Hand-over note after the visit to a drain-survey contractor, for our catalogue

They need a tethered inspection crawler: a small robot that drives along sewer pipes and sends back pictures. Town crews and small drain firms asked for the same. We expect 200 a year.

**Pipes and access**
- Pipes from 300 mm upward. From 300 to 500 mm the camera must sit on the pipe's centreline. Crews know the pipe size before they start.
- It goes down a 600 mm manhole on one hook, so 500 mm long at most when packed down, and 10 kg at most. The lifting point takes twice its weight, and it should hang about level.
- 30 mm clear under the body on a flat floor.

**Driving**
- 25 m/min.
- 120 N of drive at the ground, to claw out of silt and open joints.
- It tows its own tether, 120 m at about 60 g/m, along a level wet pipe.

**Seeing**
- Ahead, and square at the wall all the way round, with a full turn in 20 s.
- Backwards too, so the driver doesn't run over the tether.
- Its own light, good enough for a colour picture at 500 mm.

**What it plugs into**
- Our existing reel: 7 mm tether with a six-pin sealed plug, 60 V DC, 2.8 ohm there and back, two-wire Ethernet. The reel gives 150 W steadily and 5 A in peaks. Its stop button cuts the supply.

**Conditions**
- Sewage, grit and knocks. IP68, declared for 3 m of water for an hour.
- The customer's own workshop must be able to change tyres or treads, shaft seals and boards with hand tools and a puller.

We are an ordinary small instrument maker: machining, sheet work, printing, electronics and assembly in house, with outside suppliers for castings, mouldings, forgings, extrusions, springs, gears, heat treatment and coatings.

---

## What the pipe fixes

All sizes are in mm, with x forward, y left and z up from the floor.

A 65 radius wheel under a 60 deep hull leaves 65 − 30 = 35 below it. With the tyres' treads 64 to 93 off the middle, the axis of a 300 pipe lies about 132 above the tyres' lowest point. In a 500 pipe it lies at √(250² − 70²) = 240. The camera must therefore rise by 108.

The load cases are:
- Driving: 120 N × 0.065 = 7.8 N m over both sides.
- Landing on one wheel: 8.5 kg at 5 g, 417 N at the tyre's outer edge.
- Hanging: 2 × 8.5 × 9.81 = about 170 N on the hook.

| Choice | Taken | Weighed against it |
|---|---|---|
| Running gear | four tyres, tapered outward | Flat tracks: a 300 pipe rises 15 between y 70 and 93, so a track rides on its outer edge |
| Motors | one a side, lengthwise | One per wheel, in line with the axle: two motors of 114 need 228, and the tyres span 186 |
| Drive to the front | chain | Gears in the same 37 high case: 197 between axles needs seven a side |
| Centring | hand-set lift | Larger wheels: 108 more radius gives 346 diameter on a 197 wheelbase. A motor adds another sealed drive for a pipe size known beforehand |
| Wires to the turning head | slip ring | A loose loop must be unwound after each turn |

## Two motors between four wheels

Each 24 V, 50 W gearmotor gives 4.15 N m at 68 rpm. That is 2 × 4.15 / 0.065 = 128 N, at π × 0.13 × 68 = 28 m/min. In a 300 pipe the tyres roll on their taper at 59 radius, which leaves π × 0.118 × 68 = 25 m/min. Hence the 46:1 gearhead: 51:1 would make only 23 there. Current limits hold the peak to 5.2 N m a side.

Mitre gears of 16 teeth, module 1.5, turn the drive into the rear axle. At the middle of the tooth, 9.9 from the axis, the peak is 5.2 / 0.0099 = 525 N. I keep that off the gearhead: the gear's hub runs in a needle bearing and a ball bearing in the motor bulkhead, and a loose D-bore passes torque alone.

If the rear wheel hangs free, the chain carries everything: 5.2 / 0.0143 = 364 N, against about 3.5 kN breaking load for 04C. Thirty-one pitches set the wheelbase at 196.85. Spring blades take up wear.

## Four axles through the wall

Each axle runs in one 6001 bearing in the hull and one in a bolted carrier, 19 between centres. The landing load acts 37 outside the outer bearing: 417 × 37 = 15.4 N m, or 91 MPa in a 12 mm shaft. Side covers are dowelled to the hull, because they hold the two bearings in line.

Two lip seals with grease between them close each carrier, behind a steel flinger that keeps grit off. The axle's seal track is hardened and ground. The hull's covers close on 2 mm cord in grooves 1.5 deep, a squeeze of 25 %.

## A lift that clears the lifting lugs

Two front and two rear links, 167.5 between pivots, form a parallelogram that keeps the head level. The camera axis moves from 125 to 279 as the links go from 2° to 73°. The front links are cranked up by 12.5: folded, a straight one would strike the bail's lugs.

Two stays push a slider along the rear arm, and two knobs clamp it. With about 1.6 kg of head, the moment is 2.6 N m when folded. The slider moves 37 mm per radian there, so it feels 71 N. Finger-tight knobs at 0.3 N m clamp with 750 N together, and two faces at 0.15 friction hold 225 N.

The bail's lugs stand at x = 26, over the folded crawler's centre of mass. I put the head's 1.6 kg 173 ahead of the middle between the axles, and the other 6.9 kg 8 behind it: (1.6 × 173 − 6.9 × 8) / 8.5 = 26. At x = 41 the lugs would be 15 ahead of that point and 23 above it, and the crawler would hang 33° tail-down.

## A head that looks all round

Four 8 W lamps stay fixed around the roll axis. The fork turns in front of them, and the camera tilts 90° either way inside it, with two 2 W lamps of its own. A second camera and two lamps look back from the deck.

| Axis | Allowed for seals, leads and imbalance | Drive, rated | Clutch slips at | Speed |
|---|---|---|---|---|
| Roll | 0.2 N m | 0.6 N m | 1 N m | 20°/s |
| Tilt | 0.1 N m | 0.3 N m | 0.5 N m | 24°/s |

The clutches save the small gearheads when the head is knocked. Roll: 270 N × 0.15 × (11.5 + 13) mm = 1 N m, which is 1 × 17 / 74 = 0.23 N m, or about 0.25 with friction in the gears, at a gearhead rated for 0.3. Tilt: 0.5 × 17 / 56 = 0.15 N m, about 0.17 with friction, is over its gearhead's rated 0.1 but under its 0.25 peak. Both pinions run on their own shanks in plain bearings, so tooth force stays off the motors. Hall switches find home again after a slip.

## Power and wires

At the 4.3 A peak, the tether leaves 60 − 2.8 × 4.3 = 48 V. An 18 to 75 V converter makes 24 V from it. One 7 mm cable hangs between glands in deck and head. The head's 12 V has its own electronic fuse, so a chafed cable doesn't stop the hull.

Two relays on the main board, held open at 0.4 W each, short the motors as soon as the supply is cut.

## Made in two hundreds

| Pieces | Material | Process |
|---|---|---|
| Hull, side and deck covers, fork, lamp housing, carrier cap | aluminium 6061-T6 | milled, anodised; pockets take cutter-sized corners |
| Bottom cover, tray | aluminium 6061-T6 | laser cut, drilled |
| Rims | aluminium 6061-T6 | turned, milled, keyway broached |
| Links, stays, bridge plate, clutch plates | stainless 304 | laser cut, rear links bent; pivot eyes reamed |
| Axles, flingers | stainless 420 | turned; axle seal tracks hardened and ground |
| Seal carriers, pivot screws, spindle, trunnions | stainless 316 | turned |
| Camera shell and cap, faceplates | stainless 316 | milled |
| Gears; small pinions | brass C360; stainless 303 | turned and hobbed |
| Sprockets | steel C45 | turned, milled, broached, blackened |
| Bail; chain tensioners | spring steel 301 | bent wire; laser-cut strip |
| Tyres | natural rubber | moulded; 800 a year carry a mould |
| Rear camera holder | PA12 | printed |

Castings would need several large tools for 200 hulls and heads. Motors, mitre gears, chains, bearings, seals, glands, slip ring, cameras, converter and modem are bought.

## Building it and opening it again

1. Each endless chain goes round its sprockets on the bench and slides in with both axles.
2. The bulkhead, with motors and gears, enters from below and is dowelled and screwed through the hatch.
3. Converter and modem follow, then side covers and seal carriers.
4. Main board and deck go on next; the floor closes last, on fresh desiccant.
5. The head is built separately and pinned to the links. Bail and wheels finish the job.

The deck lifts off with the lift and head on it, its leads unplugged at the hatch, without opening the floor. An axle seal needs the wheel, its key, the flinger and four screws off, then a puller for the carrier and for the bearing pressed in behind the seals.

## Against the brief

| Target | Verdict |
|---|---|
| 300 pipe; centred to 500 | met: the camera's 125 to 279 covers the 132 to 240 needed; centres up to about 575 |
| 500 long | met: 462, about 470 with the camera half tilted |
| 10 kg | 8.5 kg estimated; to be weighed |
| 30 clear | met: 35 |
| 25 m/min | met with new tyres only: 28 on a floor, and 25 in a 300 pipe, where the tyres roll on their taper. With the 3 mm ribs worn off it is π × 0.112 × 68 = 24 there, so a quicker gearhead has to be weighed against the pull. The gearheads give 128 N rated and 2 × 5.2 / 0.065 = 160 N at the current limit. Mitre gears, chain and seals take their share of both, so the pull has to be measured |
| 120 N at the ground | missed on a smooth floor: at 0.7 friction the tyres slip at 58 N. The drive's 128 N is there only where the treads hook on to something. Grip for 120 N takes 120 / (0.7 × 9.81) = 17.5 kg, so we ask the buyer: is drive at the treads enough? |
| Tow 120 m | to be tested: 71 N of cable at 0.4 friction drags 28 N; wet tyres at 0.4 grip 33 N |
| Full turn in 20 s | met: 18 s |
| View ahead and square at the wall | met: tilt 90°, roll all round; looking down in a 500 pipe, the front wheels may show at the picture's edge |
| View behind | not shown: the rear camera looks back from 117 above the floor, but its lens isn't chosen. The angle that shows the tether close behind the wheels has to be worked out |
| Light at 500 | to be tested |
| 150 W | met only with dimmed lamps: 101 W drive, 40 W light and 7 W for electronics and relays would make 161 W with 8 % converter loss, and the tether adds 28 W. So at full drive the main board itself dims the four fixed lamps to about a fifth: (150 − 2.8 × 2.5²) × 0.92 = 122 W, less 101, 7 and 8 W for the small lamps, leaves them 6 of their 32 W. The picture must be tested at that light |
| 5 A peak | met: 4.3 A |
| Reel's plug and data | six-pin socket and two-wire modem; to be tested with the reel |
| Twice its weight | 85 N × 42.5 mm bends the 4 mm wire to 575 MPa if the lugs don't help, about 430 if they do; to be tested |
| Hangs level | open: folded, the lugs stand over a centre of mass that is only estimated, and each millimetre between the two tilts it by 2.5°; to be tested |
| IP68, 3 m | to be tested; the lip seals face 0.3 bar with no pressure inside |
| Sewage, grit and knocks | to be tested; rims, slider, lugs and bezels are still bare aluminium beside stainless steel, and must be anodised like the hull |
| Workshop repair | axle seals and boards met on paper; the head's roll seal comes out only after the roll drive, and its tilt seals after their trunnions and bearings, which has to be tried with hand tools and a puller; tyres missed: they are bonded, so a worn one is changed with its rim. One nut frees the wheel, and we sell whole wheels as spares. The buyer must say whether that will do; if not, the rim needs a clamping ring for an unbonded tyre |

**Weak spots**
- The centre of mass is worked out, not measured. If the first crawler hangs askew, the lugs can still move between x = 20 and 42, where their feet meet the deck cover and the well for the head. With the lift up, the centre of mass goes behind the lugs and the crawler would hang tail-down. It must go down folded, with a hand on the tether to level it.
- There are no brakes. The motor bridges hold it on a slope; with the supply cut, the shorted motors should let it creep, and not run down on someone in the next manhole. Until that creep has been tested on a slope, the tether must hold it. The pull home without power has to be tested too, as the dragged tyres then add up to 58 N to the cable's 28 N.
- With every tolerance against it, the roll clutch may slip near 0.63 N m, barely above the rated torque; its spring must be shimmed to a measured slip.
- The tensioners take up only about 1 % of chain wear. How many hours that gives before a new chain has to be worked out.

## On the hook and on a slope

The hang on the hook and the creep on a slope hold up the release until they are tested, because people stand at the manholes. The relays sit on the main board, which the model that follows draws without its parts. For 120 N on a smooth floor the model has nothing; that waits for the buyer's answer.

design.py (build123d, millimetres) builds the pieces and their assembly, and ends with product, the parts list, where each made piece names the folder of its shop programs. Its other words: bodies: what moves as one, the first standing still; joins: how the copies of a body hold; joints: a tree, each at 0 in the pose drawn; stops: copies that meet at the end of a range; loops: pins that close a linkage; couples: gears, screws, belts and cables; rolls: how it runs on the floor; cables: drawn only; order: each copy with the way it comes from, and how far; show: about six seconds of the product at work; along: threaded on before the wire is fixed; yearly: how many are made in a year; spec: the ratings, loads, sizes and flows of such a product; drives: what moves each axis; tools: tool points with their payload. Part 1 of 4:

FILE: design.py
import functools
import math

from build123d import *


SIDES = (1, -1)  # left, right

# ---------------------------------------------------------------- wheels
TYRE_R, TYRE_W, TYRE_SIDE_R, TREAD_W = 65, 29, 50.5, 6
RIBS, RIB_ANGLE, RIB_H = 30, 8, 3
WHEEL_Y = 64
RIM_R_IN, RIM_R_OUT, RIM_LAND = 53.5, 42, 2
DISH_R, WINDOW_R, SPOKE_BACK, SPOKE_FACE = 43.5, 33.5, 12, 27.2
HUB_R, HUB_FACE, HUB_RECESS_R, HUB_SEAT = 12.5, 28, 9.5, 25.5
RIM_EDGE, HUB_EDGE = 1, 0.5
WHEEL_WASHER = (6.4, 17, 3)
FLINGER = (10.02, 24, 3.5)  # spreads the axle's shoulder over the hub, and shields the seals from grit
SPOKES, SPOKE_SLOT, SPOKE_WALL, SPOKE_CORNER = 5, 8, 2.2, 3.2

# ---------------------------------------------------------------- wheel drive
CHAIN_PITCH, ROLLER_D, SPROCKET_Z, CHAIN_SPAN = 6.35, 3.3, 14, 31  # 04C chain, ISO 606
AXLE_X, AXLE_Z = CHAIN_PITCH * CHAIN_SPAN / 2, TYRE_R
SPROCKET_R = CHAIN_PITCH / 2 / math.sin(math.pi / SPROCKET_Z)
SPROCKET_TIP_R, SPROCKET_HUB_R, SPROCKET_W, TOOTH_W = 15.6, 10.5, 9, 2.8
AXLE_D, SEAT_D, COLLAR_D, WHEEL_THREAD = 12, 10, 15, 6
AXLE_BEARING = (AXLE_D, 28, 8, 17.1)  # 6001: bore, outside, width, inner ring
INNER_BEARING_Y, OUTER_BEARING_Y, AXLE_END, GEAR_END = 33, 52, 100, 23.5
PRESS = 0.02  # by which a bearing's seat is under size
SLIDE = 0.02  # by which a journal is under size, where its bearing goes on by hand
AXLE_JOURNAL = AXLE_D - SLIDE
END_FLOAT = 0.15  # of an axle between its two bearings
KEY, KEY_L, WHEEL_KEY_L, KEY_SUNK, HUB_KEYWAY = 3, 8, 12, 1.8, 1.4  # DIN 6885 A
GEAR_FLAT, CLIP_Y, CLIP_GROOVE_D = 4, 25, 7  # the clip stands clear of the mitre gear, whose thrust seats it on the bearing
MITRE_M, MITRE_Z, MITRE_FACE, MITRE_BACK, MITRE_NOSE, MITRE_RELIEF = 1.5, 16, 6, 14.7, 7.8, (8.3, 10.5)
MOTOR_Y, MOTOR_D, MOTOR_PILOT, MOTOR_BC, MOTOR_L = 18.3, 36, 22, 28, 114
MOTOR_SHAFT_D, MOTOR_SHAFT_L, MOTOR_FLAT = 8, 27, 3
SHAFT_PLAY = 0.08  # of a pinion's D-bore on its gearhead's shaft, which so passes torque and takes no side load
BULKHEAD_W, BULKHEAD_T, BULKHEAD_TAP, PILOT_DEPTH, HUB_WAY = 63, 20, 8, 2.5, 18.5
# The bulkhead is seated on the roof. At the peak torque a screw is pulled with 670 N of its 2500 N of preload; the dowels hold the mesh.
BULKHEAD_SCREWS, BULKHEAD_DOWELS, BULKHEAD_DOWEL = [(4, -21), (4, 0), (4, 21), (15, 0)], [(15, s * 21) for s in SIDES], (5, 10)  # from its gear face, and y
# The peak tooth force of 550 N puts 1140 N on the HK1210 (6.2 kN static) and 590 N on the 6801 (1.0 kN static); the washer takes the thrust.
PINION_NEEDLES, PINION_BEARING, PINION_WASHER = (12, 16, 10), (12, 21, 5, 14.9), (12.2, 20, 1)
BLADE_T, BLADE_W, BLADE_SPAN, BLADE_FREE_BOW = 0.5, 8, 160, 18  # chain tensioner
BLADE_HOOK_R, BLADE_HOOK, BLADE_TIP, BLADE_NOTCH = 2, 60, 0.8, (76, 84, 20.3)  # its hooks slide in notches: from, to, floor
SEAL_D, SEAL_W = 22, 5
CARRIER_PILOT, CARRIER_FLANGE, CARRIER_FLANGE_T, CARRIER_NECK, CARRIER_END, CARRIER_BC = 34, 48, 3, 32, 72, 41
CARRIER_BOSS = 3.5  # on the side covers, so that the carriers' screw holes stay blind

# ---------------------------------------------------------------- hull, about the middle between the axles
HULL_X, HULL_Y, HULL_Z, HULL_CHAMFER, RAIL_Y = 125, 50, 30, 8, 41
BOW_X, BOW_CHAMFER, WELL_X, WELL_Z, MILL_R = 118.5, 7, 58, 22, 6.5
STERN_X = -127
ROOF_Z, BAY_X, BAY_Z = 19, 57, 13
ROOM_X0, ROOM_X1, ROOM_Y, WAIST_X, BOSS_Y = -114, 98, 37.5, 81.5, 32
CHAIN_CASE_R, CHAIN_PLATE = 18.5, 6
HATCH_X0, HATCH_X1, HATCH_Y, LEDGE_Z, LEDGE_W = -110, -8, 26.5, 25, 10
SINK_X1, SINK_GAP, HEAT_PAD_X, HEAT_PAD = -39, 0.9, -67, (54, 44, 1)  # the hatch's floor cools the main board
SOCKET_THREAD, SOCKET_PITCH, PLUG_THREAD, PLUG_AT = 22, 1.5, 5, (22, -13)
CORD, GROOVE_W, GROOVE_H = 2, 2.7, 1.5
SIDE_SEAL, FLOOR_SEAL, DECK_SEAL = (-122, 122, 22.7, 18), (-116.5, 100.5, 40, 16), (-112.5, -5.5, 31, 10)
COVER_T, COVER_SINK, COVER_EDGE, SCREW_PITCH = 5, 2.5, 0.6, 49.2
SIDE_SCREWS = [(k * SCREW_PITCH, s * 26.7) for k in (-1.5, -0.5, 0.5, 1.5) for s in SIDES] + [(k * 118, s * 22.5) for k in SIDES for s in SIDES]
SIDE_DOWEL, SIDE_DOWEL_OUT, SIDE_DOWELS = (3, 8), 2.5, [(k * 94, 26.7) for k in SIDES]  # they hold each axle's two bearings in line
DOWEL_SLOT, DOWEL_SINK = (4, SIDE_DOWEL[0] + 0.04), SIDE_DOWEL_OUT + 0.3  # the rear dowel locates a side cover, and the front one clocks it in a slot
FLOOR_T, FLOOR_X0, FLOOR_X1, FLOOR_Y, FLOOR_CORNER = 3, -124.5, 109.5, 48, 16
FLOOR_SCREWS = [(x, s * y) for x, y in ((-120.3, 14), (-96, 44), (-49, 44), (0, 44), (49, 44), (87, 44), (105, 14)) for s in SIDES]
BRICK_X, BRICK, BRICK_FEET, BRICK_PIN_L = 78, (36.8, 57.9, 12.7), 2, 4.6  # DOSA quarter brick; its feet keep it off the board's solder joints
BRICK_SCREWS = [(k * 13.1, s * 23.6) for k in SIDES for s in SIDES]
# The brick lies on the board's back, so from the parts' side its pins 1 to 8 run clockwise: Vin+, on/off, Vin-, Vout-, sense-, trim, sense+, Vout+.
BRICK_PINS = [(k * 3.81, -25.4, 1.3) for k in (2, 0, -2)] + [(k * 3.81, 25.4, 1.8 if abs(k) == 2 else 1.3) for k in (-2, -1, 0, 1, 2)]  # x, y and hole in the board
TRAY, TRAY_POST, MODEM, MODEM_SCREWS = (38, 56, 3), 11, (34, 38, 8), [(-13, -15), (13, 15)]
INLET_BOARD, INLET_PLUGS = (38, 58, 1.6), {"tether": -12.5, "24 V": 7.5}
DESICCANT, DESICCANT_AT = (40, 22, 6), (0, 20)
BOARD_X, BOARD = -60, (88, 50, 1.6)
BOARD_SCREWS = [(k * 40, s * 21) for k in SIDES for s in SIDES]
BOARD_PLUGS = {"supply": (39.5, 0), "left motor": (26, 9.5), "right motor": (26, -9.5), "head": (-8, 21), "pods": (-2, -21), "link": (-13.5, -21), "rear": (-26, -21)}
MATED = {"XH": 9.8, "GH": 7.3, "SH": 6.3}  # height of JST's top-entry plugs in their headers

# ---------------------------------------------------------------- deck cover, on the hull's top
FLANGE_X0, FLANGE_X1, FLANGE_Y, FLANGE_T = -124.5, 4, 46, 4
DOME_X0, DOME_X1, EAR_X, DOME_Y, DOME_H, DECK_WALL = -116, -56, -50, 35, 43, 3
STEP_X, STEP_H, NOSE_X, NOSE_Y, DECK_EDGE = -34, 17.5, -3, 29, 0.8
STEP_EDGE_X = EAR_X + 3  # the step's chamfer runs out short of the dome
GLAND_THREAD, GLAND_PITCH, GLAND_THREAD_L, GLAND_L, CABLE_D = 12, 1.5, 6, 17, 7
DECK_GLAND_Z = 33
REAR_CAMERA_Z, DECK_HEADROOM, DOME_ROOM_Y = 22, 7, 22.5
HOLDER_T, HOLDER_FOOT, HOLDER_SCREW_Y = 2, 2.5, 25.3
SERVER, SERVER_Z, SERVER_POST, SERVER_SCREWS = (19, 33, 7), 29, 6, [(0, -13.5), (0, 13.5)]
DECK_PLUG_X, DECK_PLUGS = -46, {"server": (-11, 6), "head net": (4.5, 4), "rear net": (13.3, 4)}  # y and ways of the in-line plugs for the modem's harness
DECK_SCREWS = [(x, s * y) for x, y in ((-120.5, 29), (-104, 41), (-69, 41), (-37, 41), (-3, 34.5)) for s in SIDES]

# ---------------------------------------------------------------- lift
LIFT, LIFT_LOW, LIFT_HIGH = 51, 2, 73  # degrees above level
FRONT_PIVOT, PIVOT_DX, PIVOT_DZ = (-22, 106.3), -38.4, 25.7
LINK_L, LINK_T, LINK_W, REAR_LINK_W, STAY_L = 167.5, 2, 13, 14, 102
CRANK, CRANK_RUN = 12.5, 15
JOGGLE, JOGGLE_AT, JOGGLE_ANGLE, JOGGLE_R = 3, 38, 17, 2
PIVOT_D, PIVOT_HEAD_D, PIVOT_HEAD_H, PIVOT_THREAD, PIVOT_PLAY, SLOT_W = 5, 8.5, 3, 6.5, 0.25, 5.5
PIVOT_WASHER = (5.3, 10, 1)
STOP_HEAD_H = 5.5  # the rear pivots' heads reach out under the bail
LINK_PLAY, STAY_PLAY = 0.15, 0.05  # beside each bush
BUSH_D, BUSH_FLANGE_D, BUSH_FLANGE, PIVOT_TAP = 7, 11, 1, 7.6
BRIDGE_FROM, BRIDGE_TO, BRIDGE_NOTCHES = 28, 150, ((68, 34), (90, 21))
SLIDER_BACK, SLIDER_FRONT, SLIDER_H, KNOB_BACK, KNOB_Y = 14, 6, 12, 8.5, 21.5
KNOB_D, KNOB_H, KNOB_NECK_D, KNOB_NECK_H, KNOB_THREAD = 13, 3.5, 8, 8, 10

# ---------------------------------------------------------------- bail
BAIL_X, BAIL_Y, BAIL_ANGLE, BAIL_D = 26, 42.5, 37.5, 4  # its pivots stand over the folded crawler's centre of mass
BAIL_LEG, BAIL_POINT, BAIL_BEND, EYE_L, EYE_END, EYE_HOLE = 231, 26, 7, 12, 4.5, 4.1
LUG_H, LUG_R, LUG_W, LUG_FOOT, LUG_FOOT_T, LUG_SCREW_X = 9.5, 5, 6.7, 31, 3, 11.5

# ---------------------------------------------------------------- head carrier, about the roll axis above the front links' pivot
HEAD_RISE, HOUSING_FACE, HOUSING_BACK, HOUSING_Y, HOUSING_Z = 13, 8, -16.5, 32, 28
POD_Y, POD_Z, POD_R, POD_BACK, POD_WEB_Z = 24, 38, 13, -5.5, 42
PODS = [(k * POD_Y, s * POD_Z) for k in SIDES for s in SIDES]
POD_THREAD, POD_PITCH, POD_SEAT, POD_FLOOR, POD_BORE, POD_RING = 22, 1, 1.7, -3.5, 15, 17
BEZEL_D, BEZEL_H, BEZEL_BORE, GLASS_T = 25, 1.5, 16, 2
BEZEL_CONE, BEZEL_PIN_BC, BEZEL_PIN = (2.7, 2.7), 21.5, (1.6, 0.9)  # four holes for a pin spanner
PAD_Y, PAD_Z, SHELL_WALL, HOUSING_EDGE, CAP_EDGE = 27, 35, 3, 0.4, 0.6
HOUSING_SCREWS = [(k * 23.5, s * 31) for k in SIDES for s in SIDES]
DUCT_D, DUCT_OFF, DUCT_BEARING, DUCT_LEAN, DUCT_L = 2.5, 6.5, 60, 35, 13  # from each pod into the carrier
CARRIER_SEAL, CARRIER_LAND, THERMISTOR_Z = (-30, 30, 32.8, 22), 2, -25
CAP_ROOM_Y, CAP_ROOM_Z, CAP_ROOM_R, HUMP_ROOM_R = 28.5, -25.5, 12, 10
GLAND_BOSS, GLAND_WALL, GLAND_SOCKET, CAP_PLUG_AT = 9.5, 5.5, 25, (-17.5, -15)  # round the gland's thread, room for its spanner, and the head's test plug
CAP_FLANGE, CAP_STEP, CAP_BACK, CAP_STEP_Z, CAP_SHOULDER = -21, -35.5, -44, -8, 21
HUMP_Y, HUMP_Z, TAIL_D, TAIL_END, TAIL_EDGE, CAP_GLAND_Z = 20.5, 33.5, 19, -61, 1, -19
TAIL_BORE, TAIL_WALL = 17, 1.5  # round the roll motor and its flat lead

# ---------------------------------------------------------------- roll drive
ROLL_BEARING, ROLL_SEAL = (20, 32, 7, 23.8), (24, 30, 4)  # 6804
ROLL_CONE = (21.5, 2.7)  # start and length of the 25 degree cone that opens the seal's lip, ISO 6194
ROLL_SHOULDER, ROLL_SPACER = 3, 2
ROLL_FLOOR = ROLL_SHOULDER - 2 * ROLL_BEARING[2] - ROLL_SPACER
ROLL_M, ROLL_Z, ROLL_PINION_Z, ROLL_FACE = 0.5, 74, 17, 4
ROLL_CENTRES = ROLL_M * (ROLL_Z + ROLL_PINION_Z) / 2
# Slip clutch: 270 N on two greased faces of 11.5 and 13 mm radius gives way at 1 N m. That is 0.25 N m at the gearhead, which is rated for 0.3.
CLUTCH_BORE, CLUTCH_WASHER, CLUTCH_PLATE, ROLL_SPRING = 20.15, (26, 1), (32, 2.5), (20.5, 26, 2)
ROLL_CLIP = (19, 23.5, 1.2, 2)  # groove, outside, thickness, mouth; the spring holds it on the groove's rear flank
SPINDLE_BORE, SPINDLE_FLANGE, SPINDLE_FLANGE_T, SPINDLE_BC, SPINDLE_END = 13, 40, 4, 32, -26
RETAINER, RETAINER_BC, RETAINER_NOTCH = (29, 45, 1.5), 39, 9
ROLL_PLATE_X, ROLL_PLATE_T, ROLL_POSTS = -27.5, 2, [(s * 24.5, 9) for s in SIDES]
POST_D, POST_BORE, POST_SPIGOT, POST_SPIGOT_L = 6, 2.7, 4.5, 1.8  # the posts' spigots set the gears' centres
COUPLER_T, COUPLER_L, COUPLERS = 4.2, 10.5, {"slip ring": (25.7, -5, 8), "lamp": (21.4, -10, 6), "roll": (-22.5, -5, 7)}  # y, z and ways of the in-line plugs
ROLL_MOTOR_D, ROLL_MOTOR_HOLES, SLIP_RING_D, SLIP_RING_HOLES, ROLL_MAGNET_R = 15, 11, 12.4, 18, 13
ROLL_MOTOR_X, ROLL_MOTOR_L, ROLL_GEARHEAD_L, ROLL_SADDLE = -24, 35, 17, (11, 17, 28)  # the saddle that holds it: half width, bottom, top
SMALL_SHAFT_D, SMALL_SHAFT_FLAT, ROLL_MOTOR_PILOT, BACKLASH = 3, 1, 5, 0.05
# Both small pinions run on a shank of their own. When its clutch slips, the roll pinion's bush takes 58 N of tooth force, and the tilt motor's plate 38 N.
SHANK_D, SHANK_BORE, SHANK_FLOAT, PINION_GRIP, PINION_RELIEF_D = 4.99, 5.02, 0.1, 6, 3.2  # the D-bore is as long as the grip, and drilled out beyond
ROLL_BUSH, ROLL_BUSH_SEAT, ROLL_COLLAR_D, ROLL_SHANK_L = (8, 12), 9, 7, 11  # outside and length of the bush

# ---------------------------------------------------------------- fork and camera, in the carrier's frame
FORK_BACK, FORK_ROOT, FORK_TIP, FORK_Y, FORK_Z, FORK_GAP, FORK_CHAMFER, FORK_CORNER = 10.5, 45, 100, 30, 24, 22.05, 8, 10
TILT_X, CHEEK_BACK, CHEEK_T, CHEEK_WALL, CHEEK_EDGE, CHEEK_NOSE, CHEEK_SINK = 77, 19.5, 6, 1.5, 2, 4, 2
CHEEK_SCREWS = [(22.7 + k * 35.2, s * 20.8) for k in range(3) for s in SIDES]
CHEEK_ROOM_X, CHEEK_ROOM_Z, CHEEK_SEAL = 24, 15.5, 2
SMALL_CORD, SMALL_GROOVE_W, SMALL_GROOVE_H = 1.5, 2, 1.15
TUNNEL_X1, TUNNEL_Z, FORK_SCREW_X, FORK_SCREW_Z = 42, 9, 33, 12
SPINDLE_RING, CABLE_WAY = 17, 12
TILT_BEARING, TILT_SEAL, TILT_RECESS, TILT_WASHER = (12, 18, 4, 13.9), (12, 16, 3), 0.3, (12.2, 22, 1)  # 6701
TILT_SHOULDER, SEAL_LEAD_IN = (14.8, 0.5), (0.3, 30)  # bore and thickness of the seal's stop; width and angle of its seat's mouth
TILT_M, TILT_Z, IDLER_Z, TILT_PINION_Z, TILT_FACE, TILT_GEAR_GAP = 0.5, 56, 45, 17, 3, 0.8
# Slip clutch: 245 N on two greased faces of 8 and 5.2 mm radius gives way at 0.5 N m. That is 0.17 N m at the gearhead, which bears 0.25.
TILT_SPIGOT, TILT_FLANGE, TILT_WEB, TILT_SPRING, TILT_CLIP = 10, 17, 1, (10.2, 20, 0.5, 0.7), (9.6, 14, 1, 1.5)  # spring: bore, outside, thickness, height as fitted
TILT_SEAT = TILT_BEARING[1] - PRESS
IDLER_X = TILT_X - TILT_M * (TILT_Z + IDLER_Z) / 2
TILT_MOTOR_X = IDLER_X - TILT_M * (IDLER_Z + TILT_PINION_Z) / 2
TILT_PLATE_Y, TILT_PLATE_T, TILT_MOTOR_HOLES, IDLER_PIN = 26.5, 1.5, 9, 4
TILT_BOSS, TILT_COLLAR_D, TILT_SHANK_L = (10, 14, 8.5), 5.6, 8  # the plate's boss is the pinion's bearing
TILT_MOTOR_PILOT, TILT_DOWEL, TILT_DOWEL_OUT, TILT_DOWELS = 4, (2.5, 6), 2, [(37.5, s * 11.8) for s in SIDES]
HEAD_BOARD, HEAD_BOARD_X, HEAD_BOARD_Y, HEAD_BOARD_NOTCH = (41, 30, 1), 45, 24, (5, 10)
BOARD_POST_D, BOARD_PAD, BOARD_PAD_X = 4.6, (22, 26, 0.5), 54  # it stands on two posts and an insulating pad, clear of the fork
HEAD_PLUGS = {"slip ring": (-11.5, 0), "tilt motor": (-3, -11.5), "lamps": (5.2, 11.5), "camera": (13.7, 11.5)}
CAMERA_Y, CAMERA_Z, CAMERA_FACE, CAMERA_SEAM, CAMERA_BACK_R = 21, 20, 24, -7.5, 27  # about the tilt axis
CAMERA_CAP_Y = CAMERA_Y - 0.3  # wherever its screws' play sets the cap, the thrust washers bear on the shell alone
RIDGE_R, RIDGE_Z, LAMP_Z, CAMERA_EDGE = 9, 17, 18, 0.8
CAMERA_ROOM, CAMERA_FLOOR, CAMERA_SCREW_Z, WINDOW_WALL, TILT_MAGNET_X = 33, -17, 21.5, 8, -14
CAMERA_SEAL, TILT_MAGNET_D, TILT_MAGNET_SINK = (-19.2, 19.2, 18.2, 4.9), 6, 0.5
LEAD_GROOVE_D, LEAD_GROOVE_DEPTH, LEAD_GROOVE_Z = 6.4, 1, 9  # in the left wall, for the lamps' leads to pass the camera's board
WINDOW_D, LAMP_D, LAMP_DEPTH = 13, 7, 6
LAMP_DUCT_D, LAMP_DUCT_DEPTH, LAMP_DUCT_LEAN, LAMP_DUCT_L = 2.2, 4.7, 45, 6  # from each lamp's wall, beside the LED's pads, into the room
WINDOW_GLASS, WINDOW_RING, LAMP_GLASS, LAMP_RING = 18.8, 15, 12.8, 9
# Each O-ring holds its glass against the faceplate, clear of the lip inside the ring; it is squeezed 20%, and 27% when deep water sets the glass on the lip.
GLASS_PLAY, GLASS_GROOVE_H = 0.1, 1.1
GLASS_SEAT = GLASS_T + GLASS_PLAY
CAMERA_DESICCANT = (24, 24, 4)
FACE_T, FACE_R, FACE_LOBE_R, FACE_EDGE, FACE_BEVEL = 2, 12.5, 7.2, 0.5, 0.6
FACE_SCREWS = [(k * 6, s * 10.5) for k in SIDES for s in SIDES]
MODULE, MODULE_BOARD, MODULE_POST, MODULE_TAP = 32, 1.2, 9, 4.5
MODULE_SCREWS = [(k * 14, s * 14) for k in SIDES for s in SIDES]
TRUNNION_THREAD, TRUNNION_PITCH, TRUNNION_BORE, TRUNNION_MOUTH = 10, 0.75, 7, 0.8  # the camera's two plugs pass the bore in turn
TRUNNION_HEX, TRUNNION_TONGUE, TRUNNION_FLOAT = (10, 1.6), (8.4, 5), 0.2
TRUNNION_D, TRUNNION_RING = TILT_BEARING[0] - SLIDE, (10.6, 1.5)  # its journal, and the seat of its O-ring
RING_LEAD_IN = (0.2, 20)  # width and angle of the cones that lead that ring into its seat and on to the drive trunnion, ISO 3601-2

PITCH = {1.6: 0.35, 2: 0.4, 2.5: 0.45, 3: 0.5, 4: 0.7, 5: 0.8, 6: 1}
CLEARANCE = {1.6: 1.8, 2: 2.4, 2.5: 2.9, 3: 3.4, 4: 4.5}
COUNTERBORE = {2: 4.2, 2.5: 5, 3: 6}
COUNTERSINK = {2: 4.48, 3: 6.72, 4: 8.96}  # ISO 10642
LEAD_IN, SMALL_LEAD_IN = 0.4, 0.3
POINT, JIG_POINT = [0.5 / math.tan(math.radians(angle / 2)) for angle in (140, 118)]  # a drill's point on the mill and in a jig, per unit of diameter


# ---------------------------------------------------------------- worked out from the sizes
def polar(r, angle):
    return r * math.cos(math.radians(angle)), r * math.sin(math.radians(angle))


def bolt_circle(d, count=4, start=45):
    return [polar(d / 2, start + 360 * k / count) for k in range(count)]


def slider_travel(lift):
    """How far along the rear links the slider stands at that angle of the lift."""
    c, s = polar(1, lift)
    along, across = -PIVOT_DX * c - PIVOT_DZ * s, PIVOT_DX * s - PIVOT_DZ * c
    return along + math.sqrt(STAY_L**2 - across**2)


DECK_Z = AXLE_Z + HULL_Z
REAR_PIVOT = (FRONT_PIVOT[0] + PIVOT_DX, FRONT_PIVOT[1] + PIVOT_DZ)
FRONT_TOP, REAR_TOP = [(x + polar(LINK_L, LIFT)[0], z + polar(LINK_L, LIFT)[1]) for x, z in (FRONT_PIVOT, REAR_PIVOT)]
SLIDER_AT, SLIDER_MIN, SLIDER_MAX = slider_travel(LIFT), slider_travel(LIFT_HIGH), slider_travel(LIFT_LOW)
SLIDER_PIVOT = (REAR_PIVOT[0] + polar(SLIDER_AT, LIFT)[0], REAR_PIVOT[1] + polar(SLIDER_AT, LIFT)[1])
STAY_ANGLE = math.degrees(math.atan2(SLIDER_PIVOT[1] - FRONT_PIVOT[1], SLIDER_PIVOT[0] - FRONT_PIVOT[0]))
HEAD_X, HEAD_Z = FRONT_TOP[0], FRONT_TOP[1] + HEAD_RISE
LINK_Y, STAY_Y = HOUSING_Y + LINK_PLAY + BUSH_FLANGE, NOSE_Y + STAY_PLAY + BUSH_FLANGE
EYE_T, EYE_W = 0.4 * BAIL_D, 1.96 * BAIL_D
LUG_Y = BAIL_Y - EYE_T / 2 - 0.5 - LUG_W / 2
COVER_Y = HULL_Y + COVER_T
CARRIER_Y = COVER_Y + CARRIER_BOSS
CHAIN_Y = RAIL_Y + SPROCKET_W / 2
BULKHEAD_X, BULKHEAD_BORE, PINION_SEAT = MITRE_BACK + PINION_WASHER[2] - AXLE_X, MOTOR_PILOT + 0.02, PINION_BEARING[1] - PRESS / 2
MOTOR_X, HATCH_FLOOR = BULKHEAD_X + BULKHEAD_T, LEDGE_Z - SINK_GAP
MITRE_HUB = AXLE_X + MOTOR_X - PILOT_DEPTH
MOTOR_SCREWS = [(s * MOTOR_Y + y, z) for s in SIDES for y, z in bolt_circle(MOTOR_BC)]
WHEEL_KEY_Y = WHEEL_Y + (SPOKE_BACK + HUB_SEAT) / 2 - 0.5
AXLE_SHOULDER = WHEEL_Y + SPOKE_BACK - FLINGER[2]
ROLL_GEAR_BACK = ROLL_FLOOR - 2 * CLUTCH_WASHER[1] - ROLL_SPRING[2] - ROLL_FACE
ROLL_PINION_X, ROLL_BUSH_X = ROLL_GEAR_BACK - 0.5, ROLL_FLOOR + ROLL_BUSH_SEAT - ROLL_BUSH[1]
ROLL_CLIP_X = ROLL_GEAR_BACK - CLUTCH_PLATE[1]
TILT_BEARING_Y, TILT_GEAR_Y = FORK_Y - TILT_RECESS, FORK_Y + TILT_GEAR_GAP
TILT_CLIP_Y, TILT_SEAL_Y = TILT_GEAR_Y + TILT_WEB + TILT_SPRING[3], FORK_GAP + TILT_SHOULDER[1]
TILT_MOTOR_Y, TILT_PINION_Y = TILT_PLATE_Y - TILT_BOSS[2], TILT_GEAR_Y + TILT_FACE + 0.5
RETAINER_SCREWS = [polar(RETAINER_BC / 2, a) for a in (35, 145, 215, 325)]
GLASS_RING_DEPTH = GLASS_T + (GLASS_PLAY + GLASS_GROOVE_H) / 2
INLET_Z = BAY_Z - BRICK[2] - BRICK_FEET
TRAY_Z = INLET_Z - INLET_BOARD[2] - TRAY_POST - TRAY[2]

X, Y, Z = Vector(1, 0, 0), Vector(0, 1, 0), Vector(0, 0, 1)
CUT = Mode.SUBTRACT
UP = (Align.CENTER, Align.CENTER, Align.MIN)
DOWN = (Align.CENTER, Align.CENTER, Align.MAX)


# ---------------------------------------------------------------- planes, sketches and holes
def level(z):
    return Plane.XY.offset(z)


def side(y):
    """Sketch in x and z at that y."""
    return Plane.XZ.offset(-y)


def across(x):
    """Sketch in y and z at that x."""
    return Plane.YZ.offset(x)


def at(origin, z_dir=Z, x_dir=None):
    """A place whose z axis points along z_dir."""
    return Plane(origin, x_dir=x_dir if x_dir is not None else Y if abs(z_dir.X) > 0.9 else X, z_dir=z_dir).location


def span(u0, u1, v0, v1, r=0, mode=Mode.ADD):
    """A rectangle between limits in the open sketch."""
    with Locations(((u0 + u1) / 2, (v0 + v1) / 2)):
        RectangleRounded(u1 - u0, v1 - v0, r, mode=mode) if r else Rectangle(u1 - u0, v1 - v0, mode=mode)


def circles(points, d, mode=Mode.ADD):
    with Locations(*points):
        Circle(d / 2, mode=mode)


def half_section(points):
    """Radius and height of a turned piece, ready to revolve about Z."""
    with BuildSketch(Plane.XZ) as sketch:
        Polygon(*points, align=None)
    return sketch.sketch


def turned(points):
    with BuildPart() as part:
        revolve(half_section(points), Axis.Z)
    return part.part


def drilled(d, depth):
    return turned([(0, 0), (d / 2, 0), (d / 2, -depth), (0, -depth - JIG_POINT * d)])


def bored(*steps):
    """A stepped hole with flat floors: diameter and depth of each step."""
    tops = [0] + [depth for _, depth in steps]
    return turned([(0, 0), *[p for (d, depth), top in zip(steps, tops) for p in ((d / 2, -top), (d / 2, -depth))], (0, -tops[-1])])


def tapped(d, depth, tip=POINT):
    """A blind thread; its core hole goes two pitches deeper."""
    core, bottom = d - PITCH[d], depth + 2 * PITCH[d]
    return turned([(0, 0), (d / 2, 0), (d / 2, -depth), (core / 2, -depth), (core / 2, -bottom), (0, -bottom - tip * core)])


def reamed(d, depth):
    """A blind hole for a pin; its drill goes a little deeper."""
    core = round(d - 0.2, 1)
    return turned([(0, 0), (d / 2, 0), (d / 2, -depth), (core / 2, -depth), (core / 2, -depth - 0.7), (0, -depth - 0.7 - POINT * core)])


def ring_seat(ring_bore, depth, groove_h=SMALL_GROOVE_H):
    """A seat with a groove round its rim, whose inner wall backs the O-ring against the water."""
    r, floor = ring_bore / 2, -depth - groove_h
    return turned([(0, 0), (r + SMALL_GROOVE_W, 0), (r + SMALL_GROOVE_W, floor), (r, floor), (r, -depth), (0, -depth)])


def countersunk(d, depth):
    """Takes an ISO 10642 head."""
    head, hole = COUNTERSINK[d] / 2, CLEARANCE[d] / 2
    return turned([(0, 0), (head, 0), (hole, hole - head), (hole, -depth), (0, -depth)])


def lead_in(d, size=LEAD_IN, angle=45):
    depth = size / math.tan(math.radians(angle))
    return turned([(0, 0), (d / 2 + size, 0), (d / 2, -depth), (0, -depth)])


def holes(cutter, points, normal, x_dir=None):
    """Takes the cutter out of the open part at each point of a face with that outward normal."""
    with Locations(*[at(p, normal, x_dir) for p in points]):
        add(cutter, mode=CUT)


def seal_track(line, width):
    """The band of a seal groove round a rounded rectangle: x from, x to, half width, corner."""
    x0, x1, half, r = line
    with BuildSketch() as sketch:
        for grow, mode in ((width / 2, Mode.ADD), (-width / 2, CUT)):
            span(x0 - grow, x1 + grow, -half - grow, half + grow, r + grow, mode)
    return sketch.sketch


def lamp_duct(s):
    """Where a small lamp's duct leaves the wall of its pocket, and the way that it runs."""
    down, inward = polar(1, LAMP_DUCT_LEAN)
    return Vector(0, s * (LAMP_Z - LAMP_D / 2), -LAMP_DUCT_DEPTH), Vector(0, -s * inward, -down)


def window_seats():
    """Seats for the camera window and two lamps under a faceplate."""
    with BuildPart() as part:
        add(ring_seat(WINDOW_RING, GLASS_SEAT, GLASS_GROOVE_H))
        add(bored((WINDOW_D, WINDOW_WALL)))
        with Locations(*[(0, s * LAMP_Z) for s in SIDES]):
            add(ring_seat(LAMP_RING, GLASS_SEAT, GLASS_GROOVE_H))
            add(bored((LAMP_D, LAMP_DEPTH)))
        with Locations(*[at(start - 2 * way, -way) for start, way in map(lamp_duct, SIDES)]):
            add(drilled(LAMP_DUCT_D, LAMP_DUCT_L + 2))
        with Locations(*FACE_SCREWS):
            add(tapped(2, 4.6))
    return part.part


def spur_teeth(module, teeth):
    """Involute teeth of 20 degrees, one of them on +x."""
    pitch, pressure = module * teeth / 2, math.radians(20)
    base, root, tip = pitch * math.cos(pressure), pitch - 1.25 * module, pitch + module
    involute = lambda a: math.tan(a) - a
    half = lambda r: math.degrees((math.pi * module / 2 - BACKLASH) / (2 * pitch) + involute(pressure) - involute(math.acos(min(base / r, 1))))
    radii = (max(base, root), pitch, tip)
    step = 360 / teeth
    with BuildLine() as tooth:
        for s in SIDES:
            ThreePointArc(*[polar(r, s * half(r)) for r in radii])
            if base > root:
                Line(polar(root, s * half(root)), polar(base, s * half(base)))
        Line(polar(tip, -half(tip)), polar(tip, half(tip)))
        Line(polar(root, half(root)), polar(root, step - half(root)))
    with BuildSketch() as sketch:
        make_face([edge.rotate(Axis.Z, k * step) for k in range(teeth) for edge in tooth.edges()])
    return sketch.sketch


def keyway(bore):
    """Adds a hub's keyway to its bore in the open sketch."""
    span(0, bore / 2 + HUB_KEYWAY, -KEY / 2, KEY / 2)


# ---------------------------------------------------------------- hull
def hull_side():
    with BuildSketch() as sketch:
        Rectangle(2 * HULL_X, 2 * HULL_Z)
        chamfer(sketch.vertices(), HULL_CHAMFER)
    return sketch.sketch


def floor_outline(play):
    """The bottom cover's edge, scalloped round the side covers' screws."""
    with BuildSketch() as sketch:
        span(FLOOR_X0 + play, FLOOR_X1 - play, play - FLOOR_Y, FLOOR_Y - play)
        chamfer(sketch.vertices(), FLOOR_CORNER)
        circles([(x, s * FLOOR_Y) for x, z in SIDE_SCREWS if z < -HULL_Z + FLOOR_T + 1 for s in SIDES], 12.6 + 2 * play, CUT)
        fillet([v for v in sketch.vertices() if abs(v.Y) > FLOOR_Y - 1 or v.X < FLOOR_X0 + 1 or v.X > FLOOR_X1 - 1], 3.3 - play)
    return sketch.sketch


def make_hull():
    floor = FLOOR_T - HULL_Z
    with BuildPart() as hull:
        with BuildSketch(Plane.XZ):
            add(hull_side())
        extrude(amount=HULL_Y, both=True)
        chamfer(hull.edges().group_by(Axis.Y)[0] + hull.edges().group_by(Axis.Y)[-1], COVER_EDGE)
        with BuildSketch():
            span(STERN_X, BOW_X - HULL_CHAMFER, -RAIL_Y, RAIL_Y)
        extrude(amount=HULL_Z, both=True)
        # The bow stands back between the rails, and a well takes the folded head.
        with BuildSketch():
            span(BOW_X, HULL_X + 20, -RAIL_Y, RAIL_Y, MILL_R)
        extrude(amount=HULL_Z, both=True, mode=CUT)
        with BuildSketch(level(WELL_Z)):
            span(WELL_X, HULL_X + 20, -RAIL_Y, RAIL_Y, MILL_R)
        extrude(amount=HULL_Z, mode=CUT)
        with BuildSketch(Plane.XZ):
            Polygon((BOW_X - BOW_CHAMFER, -HULL_Z), (BOW_X + BOW_CHAMFER, -HULL_Z), (BOW_X + BOW_CHAMFER, 2 * BOW_CHAMFER - HULL_Z), align=None)
        extrude(amount=RAIL_Y, both=True, mode=CUT)
        # Motor room and converter bay, open below
        for end, roof in ((ROOM_X1, BAY_Z), (BAY_X, ROOF_Z)):
            with BuildSketch(level(-HULL_Z)):
                span(ROOM_X0, end, -BOSS_Y, BOSS_Y, MILL_R)
                span(-WAIST_X, min(end, WAIST_X), -ROOM_Y, ROOM_Y, MILL_R)
            extrude(amount=HULL_Z + roof, mode=CUT)
        extrude(level(-HULL_Z) * floor_outline(0), FLOOR_T, dir=Z, mode=CUT)
        extrude(level(floor) * seal_track(FLOOR_SEAL, GROOVE_W), GROOVE_H, dir=Z, mode=CUT)
        holes(tapped(3, 5.8), [(x, y, floor) for x, y in FLOOR_SCREWS], -Z)
        holes(tapped(3, 6.3), [(BRICK_X + x, y, BAY_Z) for x, y in BRICK_SCREWS], -Z)
        # Hatch with ledges for the main board
        with BuildSketch(level(LEDGE_Z)):
            span(HATCH_X0, HATCH_X1, -HATCH_Y, HATCH_Y, MILL_R)
        extrude(amount=HULL_Z, mode=CUT)
        for z, start in ((HATCH_FLOOR, HATCH_X0), (ROOF_Z, SINK_X1)):
            with BuildSketch(level(z)):
                span(start, HATCH_X1, LEDGE_W - HATCH_Y, HATCH_Y - LEDGE_W, MILL_R)
                span(max(start, BOARD_X - 35), BOARD_X + 35, -HATCH_Y, HATCH_Y, MILL_R)
            extrude(amount=HULL_Z, mode=CUT)
        holes(bored((3, LEDGE_Z - ROOF_Z)), [(BOARD_X + x, y, LEDGE_Z) for x, y in BOARD_SCREWS], Z)
        # The bulkhead is screwed and dowelled through the hatch's floor
        holes(countersunk(4, HATCH_FLOOR - ROOF_Z), [(BULKHEAD_X + x, y, HATCH_FLOOR) for x, y in BULKHEAD_SCREWS], Z)
        holes(bored((BULKHEAD_DOWEL[0] - PRESS, HATCH_FLOOR - ROOF_Z)), [(BULKHEAD_X + x, y, HATCH_FLOOR) for x, y in BULKHEAD_DOWELS], Z)
        extrude(level(HULL_Z) * seal_track(DECK_SEAL, GROOVE_W), GROOVE_H, dir=-Z, mode=CUT)
        holes(tapped(3, 7), [(x, y, HULL_Z) for x, y in DECK_SCREWS], Z)
        holes(tapped(3, 6), [(BAIL_X + k * LUG_SCREW_X, s * LUG_Y, HULL_Z) for k in SIDES for s in SIDES], Z)
        # Chain cases with the inner bearing seats
        for s in SIDES:
            with BuildSketch(side(s * RAIL_Y)):
                SlotCenterToCenter(2 * AXLE_X, 2 * CHAIN_CASE_R)
                with Locations(*[(k * (BLADE_NOTCH[0] + BLADE_NOTCH[1]) / 2, 0) for k in SIDES]):
                    RectangleRounded(BLADE_NOTCH[1] - BLADE_NOTCH[0], 2 * BLADE_NOTCH[2], 1.6)
            extrude(amount=HULL_Y - RAIL_Y, dir=s * Y, mode=CUT)
            extrude(side(s * HULL_Y) * seal_track(SIDE_SEAL, GROOVE_W), GROOVE_H, dir=-s * Y, mode=CUT)
            seats = [(k * AXLE_X, s * RAIL_Y, 0) for k in SIDES]
            holes(bored((AXLE_BEARING[1] - PRESS, RAIL_Y - INNER_BEARING_Y), (24.5, RAIL_Y - BOSS_Y + 1)), seats, s * Y)
            holes(lead_in(AXLE_BEARING[1] - PRESS), seats, s * Y)
            holes(tapped(3, 6.3), [(x, s * HULL_Y, z) for x, z in SIDE_SCREWS], s * Y)
            holes(reamed(SIDE_DOWEL[0] - PRESS, SIDE_DOWEL[1] - SIDE_DOWEL_OUT), [(x, s * HULL_Y, z) for x, z in SIDE_DOWELS], s * Y)
        # M22 x 1.5 for the tether socket and M5 for the test plug
        holes(bored((SOCKET_THREAD, ROOM_X0 - STERN_X)), [(STERN_X, 0, 0)], -X)
        holes(bored((PLUG_THREAD, ROOM_X0 - STERN_X)), [(STERN_X, *PLUG_AT)], -X)
    return hull.part


def make_side_cover():
    with BuildPart() as cover:
        extrude(hull_side(), COVER_T)
        chamfer(cover.edges().group_by(Axis.Z)[-1], COVER_EDGE)
        holes(bored((COUNTERBORE[3], COVER_SINK), (CLEARANCE[3], COVER_T)), [(x, y, COVER_T) for x, y in SIDE_SCREWS], Z)
        # Bosses for the seal carriers
        top = COVER_T + CARRIER_BOSS
        with BuildSketch(level(COVER_T)):
            circles([(k * AXLE_X, 0) for k in SIDES], CARRIER_FLANGE)
        extrude(amount=CARRIER_BOSS)
        bores = [(k * AXLE_X, 0, top) for k in SIDES]
        holes(bored((CARRIER_PILOT, top)), bores, Z)
        holes(lead_in(CARRIER_PILOT, COVER_EDGE), bores, Z)
        holes(tapped(3, 5.8), [(k * AXLE_X + x, y, top) for k in SIDES for x, y in bolt_circle(CARRIER_BC)], Z)
        # A dowel hole and a slot along each edge, so that one cover suits both sides
        front, rear = [[(x, s * y, 0) for s in SIDES] for x, y in SIDE_DOWELS]
        holes(reamed(SIDE_DOWEL[0] + PRESS, DOWEL_SINK), rear, -Z)
        with BuildSketch():
            with Locations(*front):
                SlotOverall(*DOWEL_SLOT)
        extrude(amount=DOWEL_SINK, mode=CUT)
    return cover.part


def make_bottom_cover():
    with BuildPart() as cover:
        extrude(floor_outline(0.3), FLOOR_T)
        holes(countersunk(3, FLOOR_T), [(x, y, FLOOR_T) for x, y in FLOOR_SCREWS], Z)
    return cover.part

def make_deck_cover():
    with BuildPart() as deck:
        with BuildSketch(level(FLANGE_T)) as dome:
            span(DOME_X0, EAR_X, -DOME_Y, DOME_Y, 2)
            span(DOME_X1, 0, -NOSE_Y - 0.5, NOSE_Y + 0.5, MILL_R, CUT)
        extrude(amount=DOME_H - FLANGE_T)
        chamfer(deck.edges().group_by(Axis.Z)[-1], DECK_EDGE)
        with BuildSketch(level(FLANGE_T)):
            span(DOME_X1 - 10, STEP_X, -DOME_Y, DOME_Y)
            span(DOME_X1, NOSE_X, -NOSE_Y, NOSE_Y, 2)
            span(STEP_X, STEP_X + MILL_R, -DOME_Y, DOME_Y)
            circles([(STEP_X + MILL_R, s * (NOSE_Y + MILL_R)) for s in SIDES], 2 * MILL_R, CUT)
        step = extrude(amount=STEP_H - FLANGE_T, mode=Mode.PRIVATE)
        add(step.chamfer(DECK_EDGE, None, step.edges().group_by(Axis.Z)[-1]))
        add(step.split(across(STEP_EDGE_X), Keep.BOTTOM))
        holes(turned([(0, 0), (DECK_EDGE + LEAD_IN, 0), (0, -DECK_EDGE - LEAD_IN)]), [(STEP_EDGE_X, s * (DOME_Y + LEAD_IN), STEP_H) for s in SIDES], Z)
        with BuildSketch() as flange:
            span(FLANGE_X0, FLANGE_X1, -FLANGE_Y, FLANGE_Y)
            chamfer(flange.vertices().group_by(Axis.X)[0], 12)
            chamfer(flange.vertices().group_by(Axis.X)[-1], 9)
        rim = extrude(amount=FLANGE_T, mode=Mode.PRIVATE)
        add(rim.chamfer(DECK_EDGE, None, rim.edges().group_by(Axis.Z)[-1]))
        # Room for the main board's parts and the rear camera
        back = DOME_X0 + WINDOW_WALL
        for front, half, roof in ((NOSE_X - 4, NOSE_Y - DECK_WALL, DECK_HEADROOM), (DOME_X1, HOLDER_SCREW_Y + 3.2, DECK_HEADROOM), (NOSE_X - 4, 18, STEP_H - DECK_WALL),
                                  (EAR_X, DOME_ROOM_Y, STEP_H - DECK_WALL), (DOME_X1 - GLAND_THREAD_L, DOME_ROOM_Y, DOME_H - DECK_WALL)):
            with BuildSketch():
                span(back, front, -half, half, MILL_R)
            extrude(amount=roof, mode=CUT)
        holes(countersunk(3, FLANGE_T), [(x, y, FLANGE_T) for x, y in DECK_SCREWS], Z)
        for s in SIDES:
            holes(tapped(4, PIVOT_TAP, JIG_POINT), [(x, s * y, z - DECK_Z) for (x, z), y in ((FRONT_PIVOT, NOSE_Y), (REAR_PIVOT, DOME_Y))], s * Y)
        holes(bored((GLAND_THREAD, GLAND_THREAD_L)), [(DOME_X1, 0, DECK_GLAND_Z)], X)  # M12 x 1.5 gland
        holes(window_seats(), [(DOME_X0, 0, REAR_CAMERA_Z)], -X, Z)
        holes(tapped(2.5, 4.4), [(x, y, DECK_HEADROOM) for x, y in HOLDER_SCREWS], -Z)
    return deck.part


def make_motor_bulkhead():
    """It stands on its gear face; each motor's pilot and its pinion's two bearings share one stepped bore."""
    axes, needle_seat = lambda z: [(s * MOTOR_Y, 0, z) for s in SIDES], PINION_NEEDLES[1] - PRESS
    with BuildPart() as block:
        with BuildSketch():
            RectangleRounded(BULKHEAD_W, 2 * ROOF_Z, 3)
        extrude(amount=BULKHEAD_T)
        holes(bored((BULKHEAD_BORE, PILOT_DEPTH), (PINION_SEAT, PILOT_DEPTH + PINION_BEARING[2]), (HUB_WAY, BULKHEAD_T - PINION_NEEDLES[2]), (needle_seat, BULKHEAD_T)), axes(BULKHEAD_T), Z)
        holes(lead_in(BULKHEAD_BORE), axes(BULKHEAD_T), Z)
        holes(lead_in(PINION_SEAT, SMALL_LEAD_IN), axes(BULKHEAD_T - PILOT_DEPTH), Z)
        holes(lead_in(needle_seat), axes(0), -Z)
        holes(bored((CLEARANCE[3], BULKHEAD_T)), [(x, y, BULKHEAD_T) for x, y in MOTOR_SCREWS], Z)
        holes(tapped(4, BULKHEAD_TAP), [(y, ROOF_Z, x) for x, y in BULKHEAD_SCREWS], Y)
        holes(reamed(BULKHEAD_DOWEL[0] + PRESS, BULKHEAD_DOWEL[1] / 2 + 0.3), [(y, ROOF_Z, x) for x, y in BULKHEAD_DOWELS], Y)
    return block.part


def make_tray():
    with BuildPart() as tray:
        with BuildSketch():
            RectangleRounded(*TRAY[:2], 4)
            circles(BRICK_SCREWS, CLEARANCE[3], CUT)
            circles(MODEM_SCREWS, 2, CUT)
        extrude(amount=TRAY[2])
    return tray.part


HOLDER_SCREWS = [(DOME_X0 + WINDOW_WALL + 8, s * HOLDER_SCREW_Y) for s in SIDES]


def make_camera_holder():
    """Stands behind the rear camera's board; its feet are screwed up into the deck cover's ledges, and its posts carry the serial server."""
    front, bottom = DOME_X0 + WINDOW_WALL + MODULE_POST + MODULE_BOARD, DECK_HEADROOM - HOLDER_FOOT
    with BuildPart() as holder:
        with BuildSketch(across(front)):
            span(-19, 19, bottom, 2 * REAR_CAMERA_Z - bottom)
            span(-7.5, 7.5, REAR_CAMERA_Z - 10.5, REAR_CAMERA_Z + 10.5, 1, CUT)
            circles([(y, REAR_CAMERA_Z + z) for y, z in MODULE_SCREWS], CLEARANCE[2], CUT)
        extrude(amount=HOLDER_T)
        with BuildSketch(level(bottom)):
            with Locations(*[(0, s * (HOLDER_SCREW_Y - 3.2)) for s in SIDES]):
                span(HOLDER_SCREWS[0][0] - 3, front + HOLDER_T, -5.6, 5.6)
            circles(HOLDER_SCREWS, CLEARANCE[2.5], CUT)
        extrude(amount=HOLDER_FOOT)
        with BuildSketch(across(front + HOLDER_T)):
            for d, mode in ((5, Mode.ADD), (1.8, CUT)):
                circles([(y, SERVER_Z + z) for z, y in SERVER_SCREWS], d, mode)
        extrude(amount=SERVER_POST)
    return holder.part


def plain_board(size, screws):
    with BuildPart() as board:
        with BuildSketch():
            RectangleRounded(*size[:2], 3)
            circles(screws, 3.2, CUT)
        extrude(amount=size[2])
    return board.part


def make_main_board():
    return plain_board(BOARD, BOARD_SCREWS)


def make_inlet_board():
    with BuildPart() as board:
        add(plain_board(INLET_BOARD, BRICK_SCREWS))
        for x, y, hole in BRICK_PINS:
            holes(bored((hole, INLET_BOARD[2])), [(x, y, 0)], -Z)
    return board.part


BLADE_RISE = BLADE_NOTCH[2] - SPROCKET_R - CHAIN_PLATE / 2 - BLADE_T
BLADE_BOW = BLADE_RISE - BLADE_HOOK_R + polar(BLADE_HOOK_R, BLADE_HOOK)[0] - polar(BLADE_TIP, BLADE_HOOK)[1]
BLADE_ARC, BLADE_FREE_ARC = [4 * math.degrees(math.atan(2 * bow / BLADE_SPAN)) for bow in (BLADE_BOW, BLADE_FREE_BOW)]
BLADE_R = BLADE_SPAN / 2 / polar(1, BLADE_ARC / 2)[1]


def make_chain_tensioner():
    """A greased spring blade between each run and the hull, here pressed flat. It bows into the slack run, and takes up 1% of wear."""
    with BuildPart() as blade:
        with BuildSketch(Plane.XZ):
            with BuildLine():
                ends = []
                for t in (0, BLADE_T):
                    crown = JernArc((0, BLADE_RISE + t), (1, 0), BLADE_R + t, -BLADE_ARC / 2)
                    hook = JernArc(crown @ 1, crown % 1, BLADE_HOOK_R + t, BLADE_ARC / 2 - BLADE_HOOK)
                    ends.append(PolarLine(hook @ 1, BLADE_TIP, -BLADE_HOOK) @ 1)
                Line(*ends)
                mirror(about=Plane.YZ)
            make_face()
        extrude(amount=BLADE_W / 2, both=True)
    return blade.part


# ---------------------------------------------------------------- axles and wheels, along z from the hull's middle
def axle_profile(driven):
    """From the inner end to the wheel thread."""
    r, seat, thread = AXLE_JOURNAL / 2, SEAT_D / 2 - 0.01, WHEEL_THREAD / 2
    nut = WHEEL_Y + HUB_SEAT - 0.5
    inner = [(seat - 0.5, GEAR_END), (seat, GEAR_END + 0.5), (seat, INNER_BEARING_Y + 0.1)] if driven else []
    return inner + [(r - 0.4, INNER_BEARING_Y + 0.1), (r, INNER_BEARING_Y + 0.8), (r, HULL_Y), (COLLAR_D / 2, HULL_Y), (COLLAR_D / 2, OUTER_BEARING_Y - END_FLOAT), (r, OUTER_BEARING_Y - END_FLOAT),
                    (r, AXLE_SHOULDER - 1), (r - 0.3, AXLE_SHOULDER), (seat, AXLE_SHOULDER), (seat, nut - 0.5), (seat - 0.5, nut), (thread, nut), (thread, AXLE_END - 0.8), (thread - 0.8, AXLE_END)]


WHEEL_RELIEF = (WHEEL_THREAD - 1.3, WHEEL_Y + HUB_SEAT - 0.5, WHEEL_Y + HUB_SEAT + 1.1)  # diameter, from, to
CLIP_GROOVE = (CLIP_GROOVE_D, CLIP_Y, CLIP_Y + 0.95)
AXLE_RELIEF = (AXLE_D - 0.4, OUTER_BEARING_Y - END_FLOAT, OUTER_BEARING_Y - END_FLOAT + 1.1)  # for the grinding wheel


def groove(size, outside):
    """Takes a turned groove out of the open part."""
    d, z0, z1 = size
    revolve(half_section([(d / 2, z0), (outside / 2, z0), (outside / 2, z1), (d / 2, z1)]), Axis.Z, mode=CUT)


def solid(profile):
    """Closes an outer profile on the axis."""
    return half_section([(0, profile[0][1]), *profile, (0, profile[-1][1])])


def axle(driven):
    with BuildPart() as shaft:
        revolve(solid(axle_profile(driven)), Axis.Z)
        groove(WHEEL_RELIEF, WHEEL_THREAD)
        groove(AXLE_RELIEF, AXLE_D)
        for y, d, length in ((CHAIN_Y, AXLE_D, KEY_L), (WHEEL_KEY_Y, SEAT_D, WHEEL_KEY_L)):
            with BuildSketch(across(d / 2 - KEY_SUNK)):
                with Locations((0, y)):
                    SlotOverall(length, KEY, rotation=90)
            extrude(amount=KEY, mode=CUT)
        if driven:
            groove(CLIP_GROOVE, SEAT_D)
            with BuildSketch(across(GEAR_FLAT), across(-SEAT_D)):
                span(-SEAT_D, SEAT_D, GEAR_END, INNER_BEARING_Y + 0.1)
            extrude(amount=SEAT_D - GEAR_FLAT, mode=CUT)
    return shaft.part


def make_drive_axle():
    return axle(True)


def make_idler_axle():
    return axle(False)


def make_flinger():
    return ring(*FLINGER)


SPROCKET_OUT = [(8.4, 0), (8.4, 0.5), (SPROCKET_HUB_R, 0.5), (SPROCKET_HUB_R, (SPROCKET_W - TOOTH_W) / 2), (SPROCKET_TIP_R, (SPROCKET_W - TOOTH_W) / 2),
                (SPROCKET_TIP_R, (SPROCKET_W + TOOTH_W) / 2), (SPROCKET_HUB_R, (SPROCKET_W + TOOTH_W) / 2), (SPROCKET_HUB_R, SPROCKET_W - 0.5), (SPROCKET_HUB_R - 0.5, SPROCKET_W)]


def make_sprocket():  # ISO 606 04C
    seat = ROLLER_D / 2 + 0.05
    with BuildPart() as sprocket:
        revolve(solid(SPROCKET_OUT), Axis.Z)
        with BuildSketch() as gap:
            with BuildLine():
                ends = [(SPROCKET_R - polar(seat, 62)[0], s * polar(seat, 62)[1]) for s in SIDES]
                tips = [(x + polar(3.5, 28)[0], y + s * polar(3.5, 28)[1]) for s, (x, y) in zip(SIDES, ends)]
                ThreePointArc(ends[0], (SPROCKET_R - seat, 0), ends[1])
                Polyline(ends[0], *tips, ends[1])
            make_face()
        teeth = extrude(amount=SPROCKET_W, dir=Z, mode=Mode.PRIVATE)
        with PolarLocations(0, SPROCKET_Z):
            add(teeth, mode=CUT)
        with BuildSketch():
            Circle(AXLE_D / 2)
            keyway(AXLE_D)
        extrude(amount=SPROCKET_W, mode=CUT)
    return sprocket.part


CARRIER_OUT = [(CARRIER_PILOT / 2 - 0.4, HULL_Y + 0.2), (CARRIER_PILOT / 2 - 0.02, HULL_Y + 0.8), (CARRIER_PILOT / 2 - 0.02, CARRIER_Y), (CARRIER_FLANGE / 2, CARRIER_Y),
               (CARRIER_FLANGE / 2, CARRIER_Y + CARRIER_FLANGE_T - 0.5), (CARRIER_FLANGE / 2 - 0.5, CARRIER_Y + CARRIER_FLANGE_T), (CARRIER_NECK / 2, CARRIER_Y + CARRIER_FLANGE_T),
               (CARRIER_NECK / 2, CARRIER_END - 2), (CARRIER_NECK / 2 - 2, CARRIER_END)]
SEAL_Y = OUTER_BEARING_Y + AXLE_BEARING[2] + 0.5
CARRIER_IN = [(AXLE_BEARING[1] / 2 + 0.5, HULL_Y + 0.2), ((AXLE_BEARING[1] - PRESS) / 2, HULL_Y + 1), ((AXLE_BEARING[1] - PRESS) / 2, SEAL_Y - 0.5), (SEAL_D / 2 + 0.3, SEAL_Y - 0.5), (SEAL_D / 2, SEAL_Y + 0.3),
              (SEAL_D / 2, SEAL_Y + 2 * SEAL_W), (7, SEAL_Y + 2 * SEAL_W), (7, CARRIER_END)]
CARRIER_GROOVE = (CARRIER_PILOT - 2.4, HULL_Y + 1.6, HULL_Y + 3.6)


def make_seal_carrier():
    with BuildPart() as carrier:
        revolve(half_section(CARRIER_OUT + CARRIER_IN[::-1]), Axis.Z)
        groove(CARRIER_GROOVE, CARRIER_PILOT)
        holes(bored((CLEARANCE[3], CARRIER_FLANGE_T)), [(x, y, CARRIER_Y) for x, y in bolt_circle(CARRIER_BC)], -Z)
    return carrier.part


RIM_OUT = [(RIM_R_IN, 0), (RIM_R_IN, RIM_LAND), (RIM_R_OUT, TYRE_W - RIM_LAND), (RIM_R_OUT, TYRE_W)]
RIM_DISH = [(DISH_R, 0), (WINDOW_R, SPOKE_BACK), (SEAT_D / 2, SPOKE_BACK)]
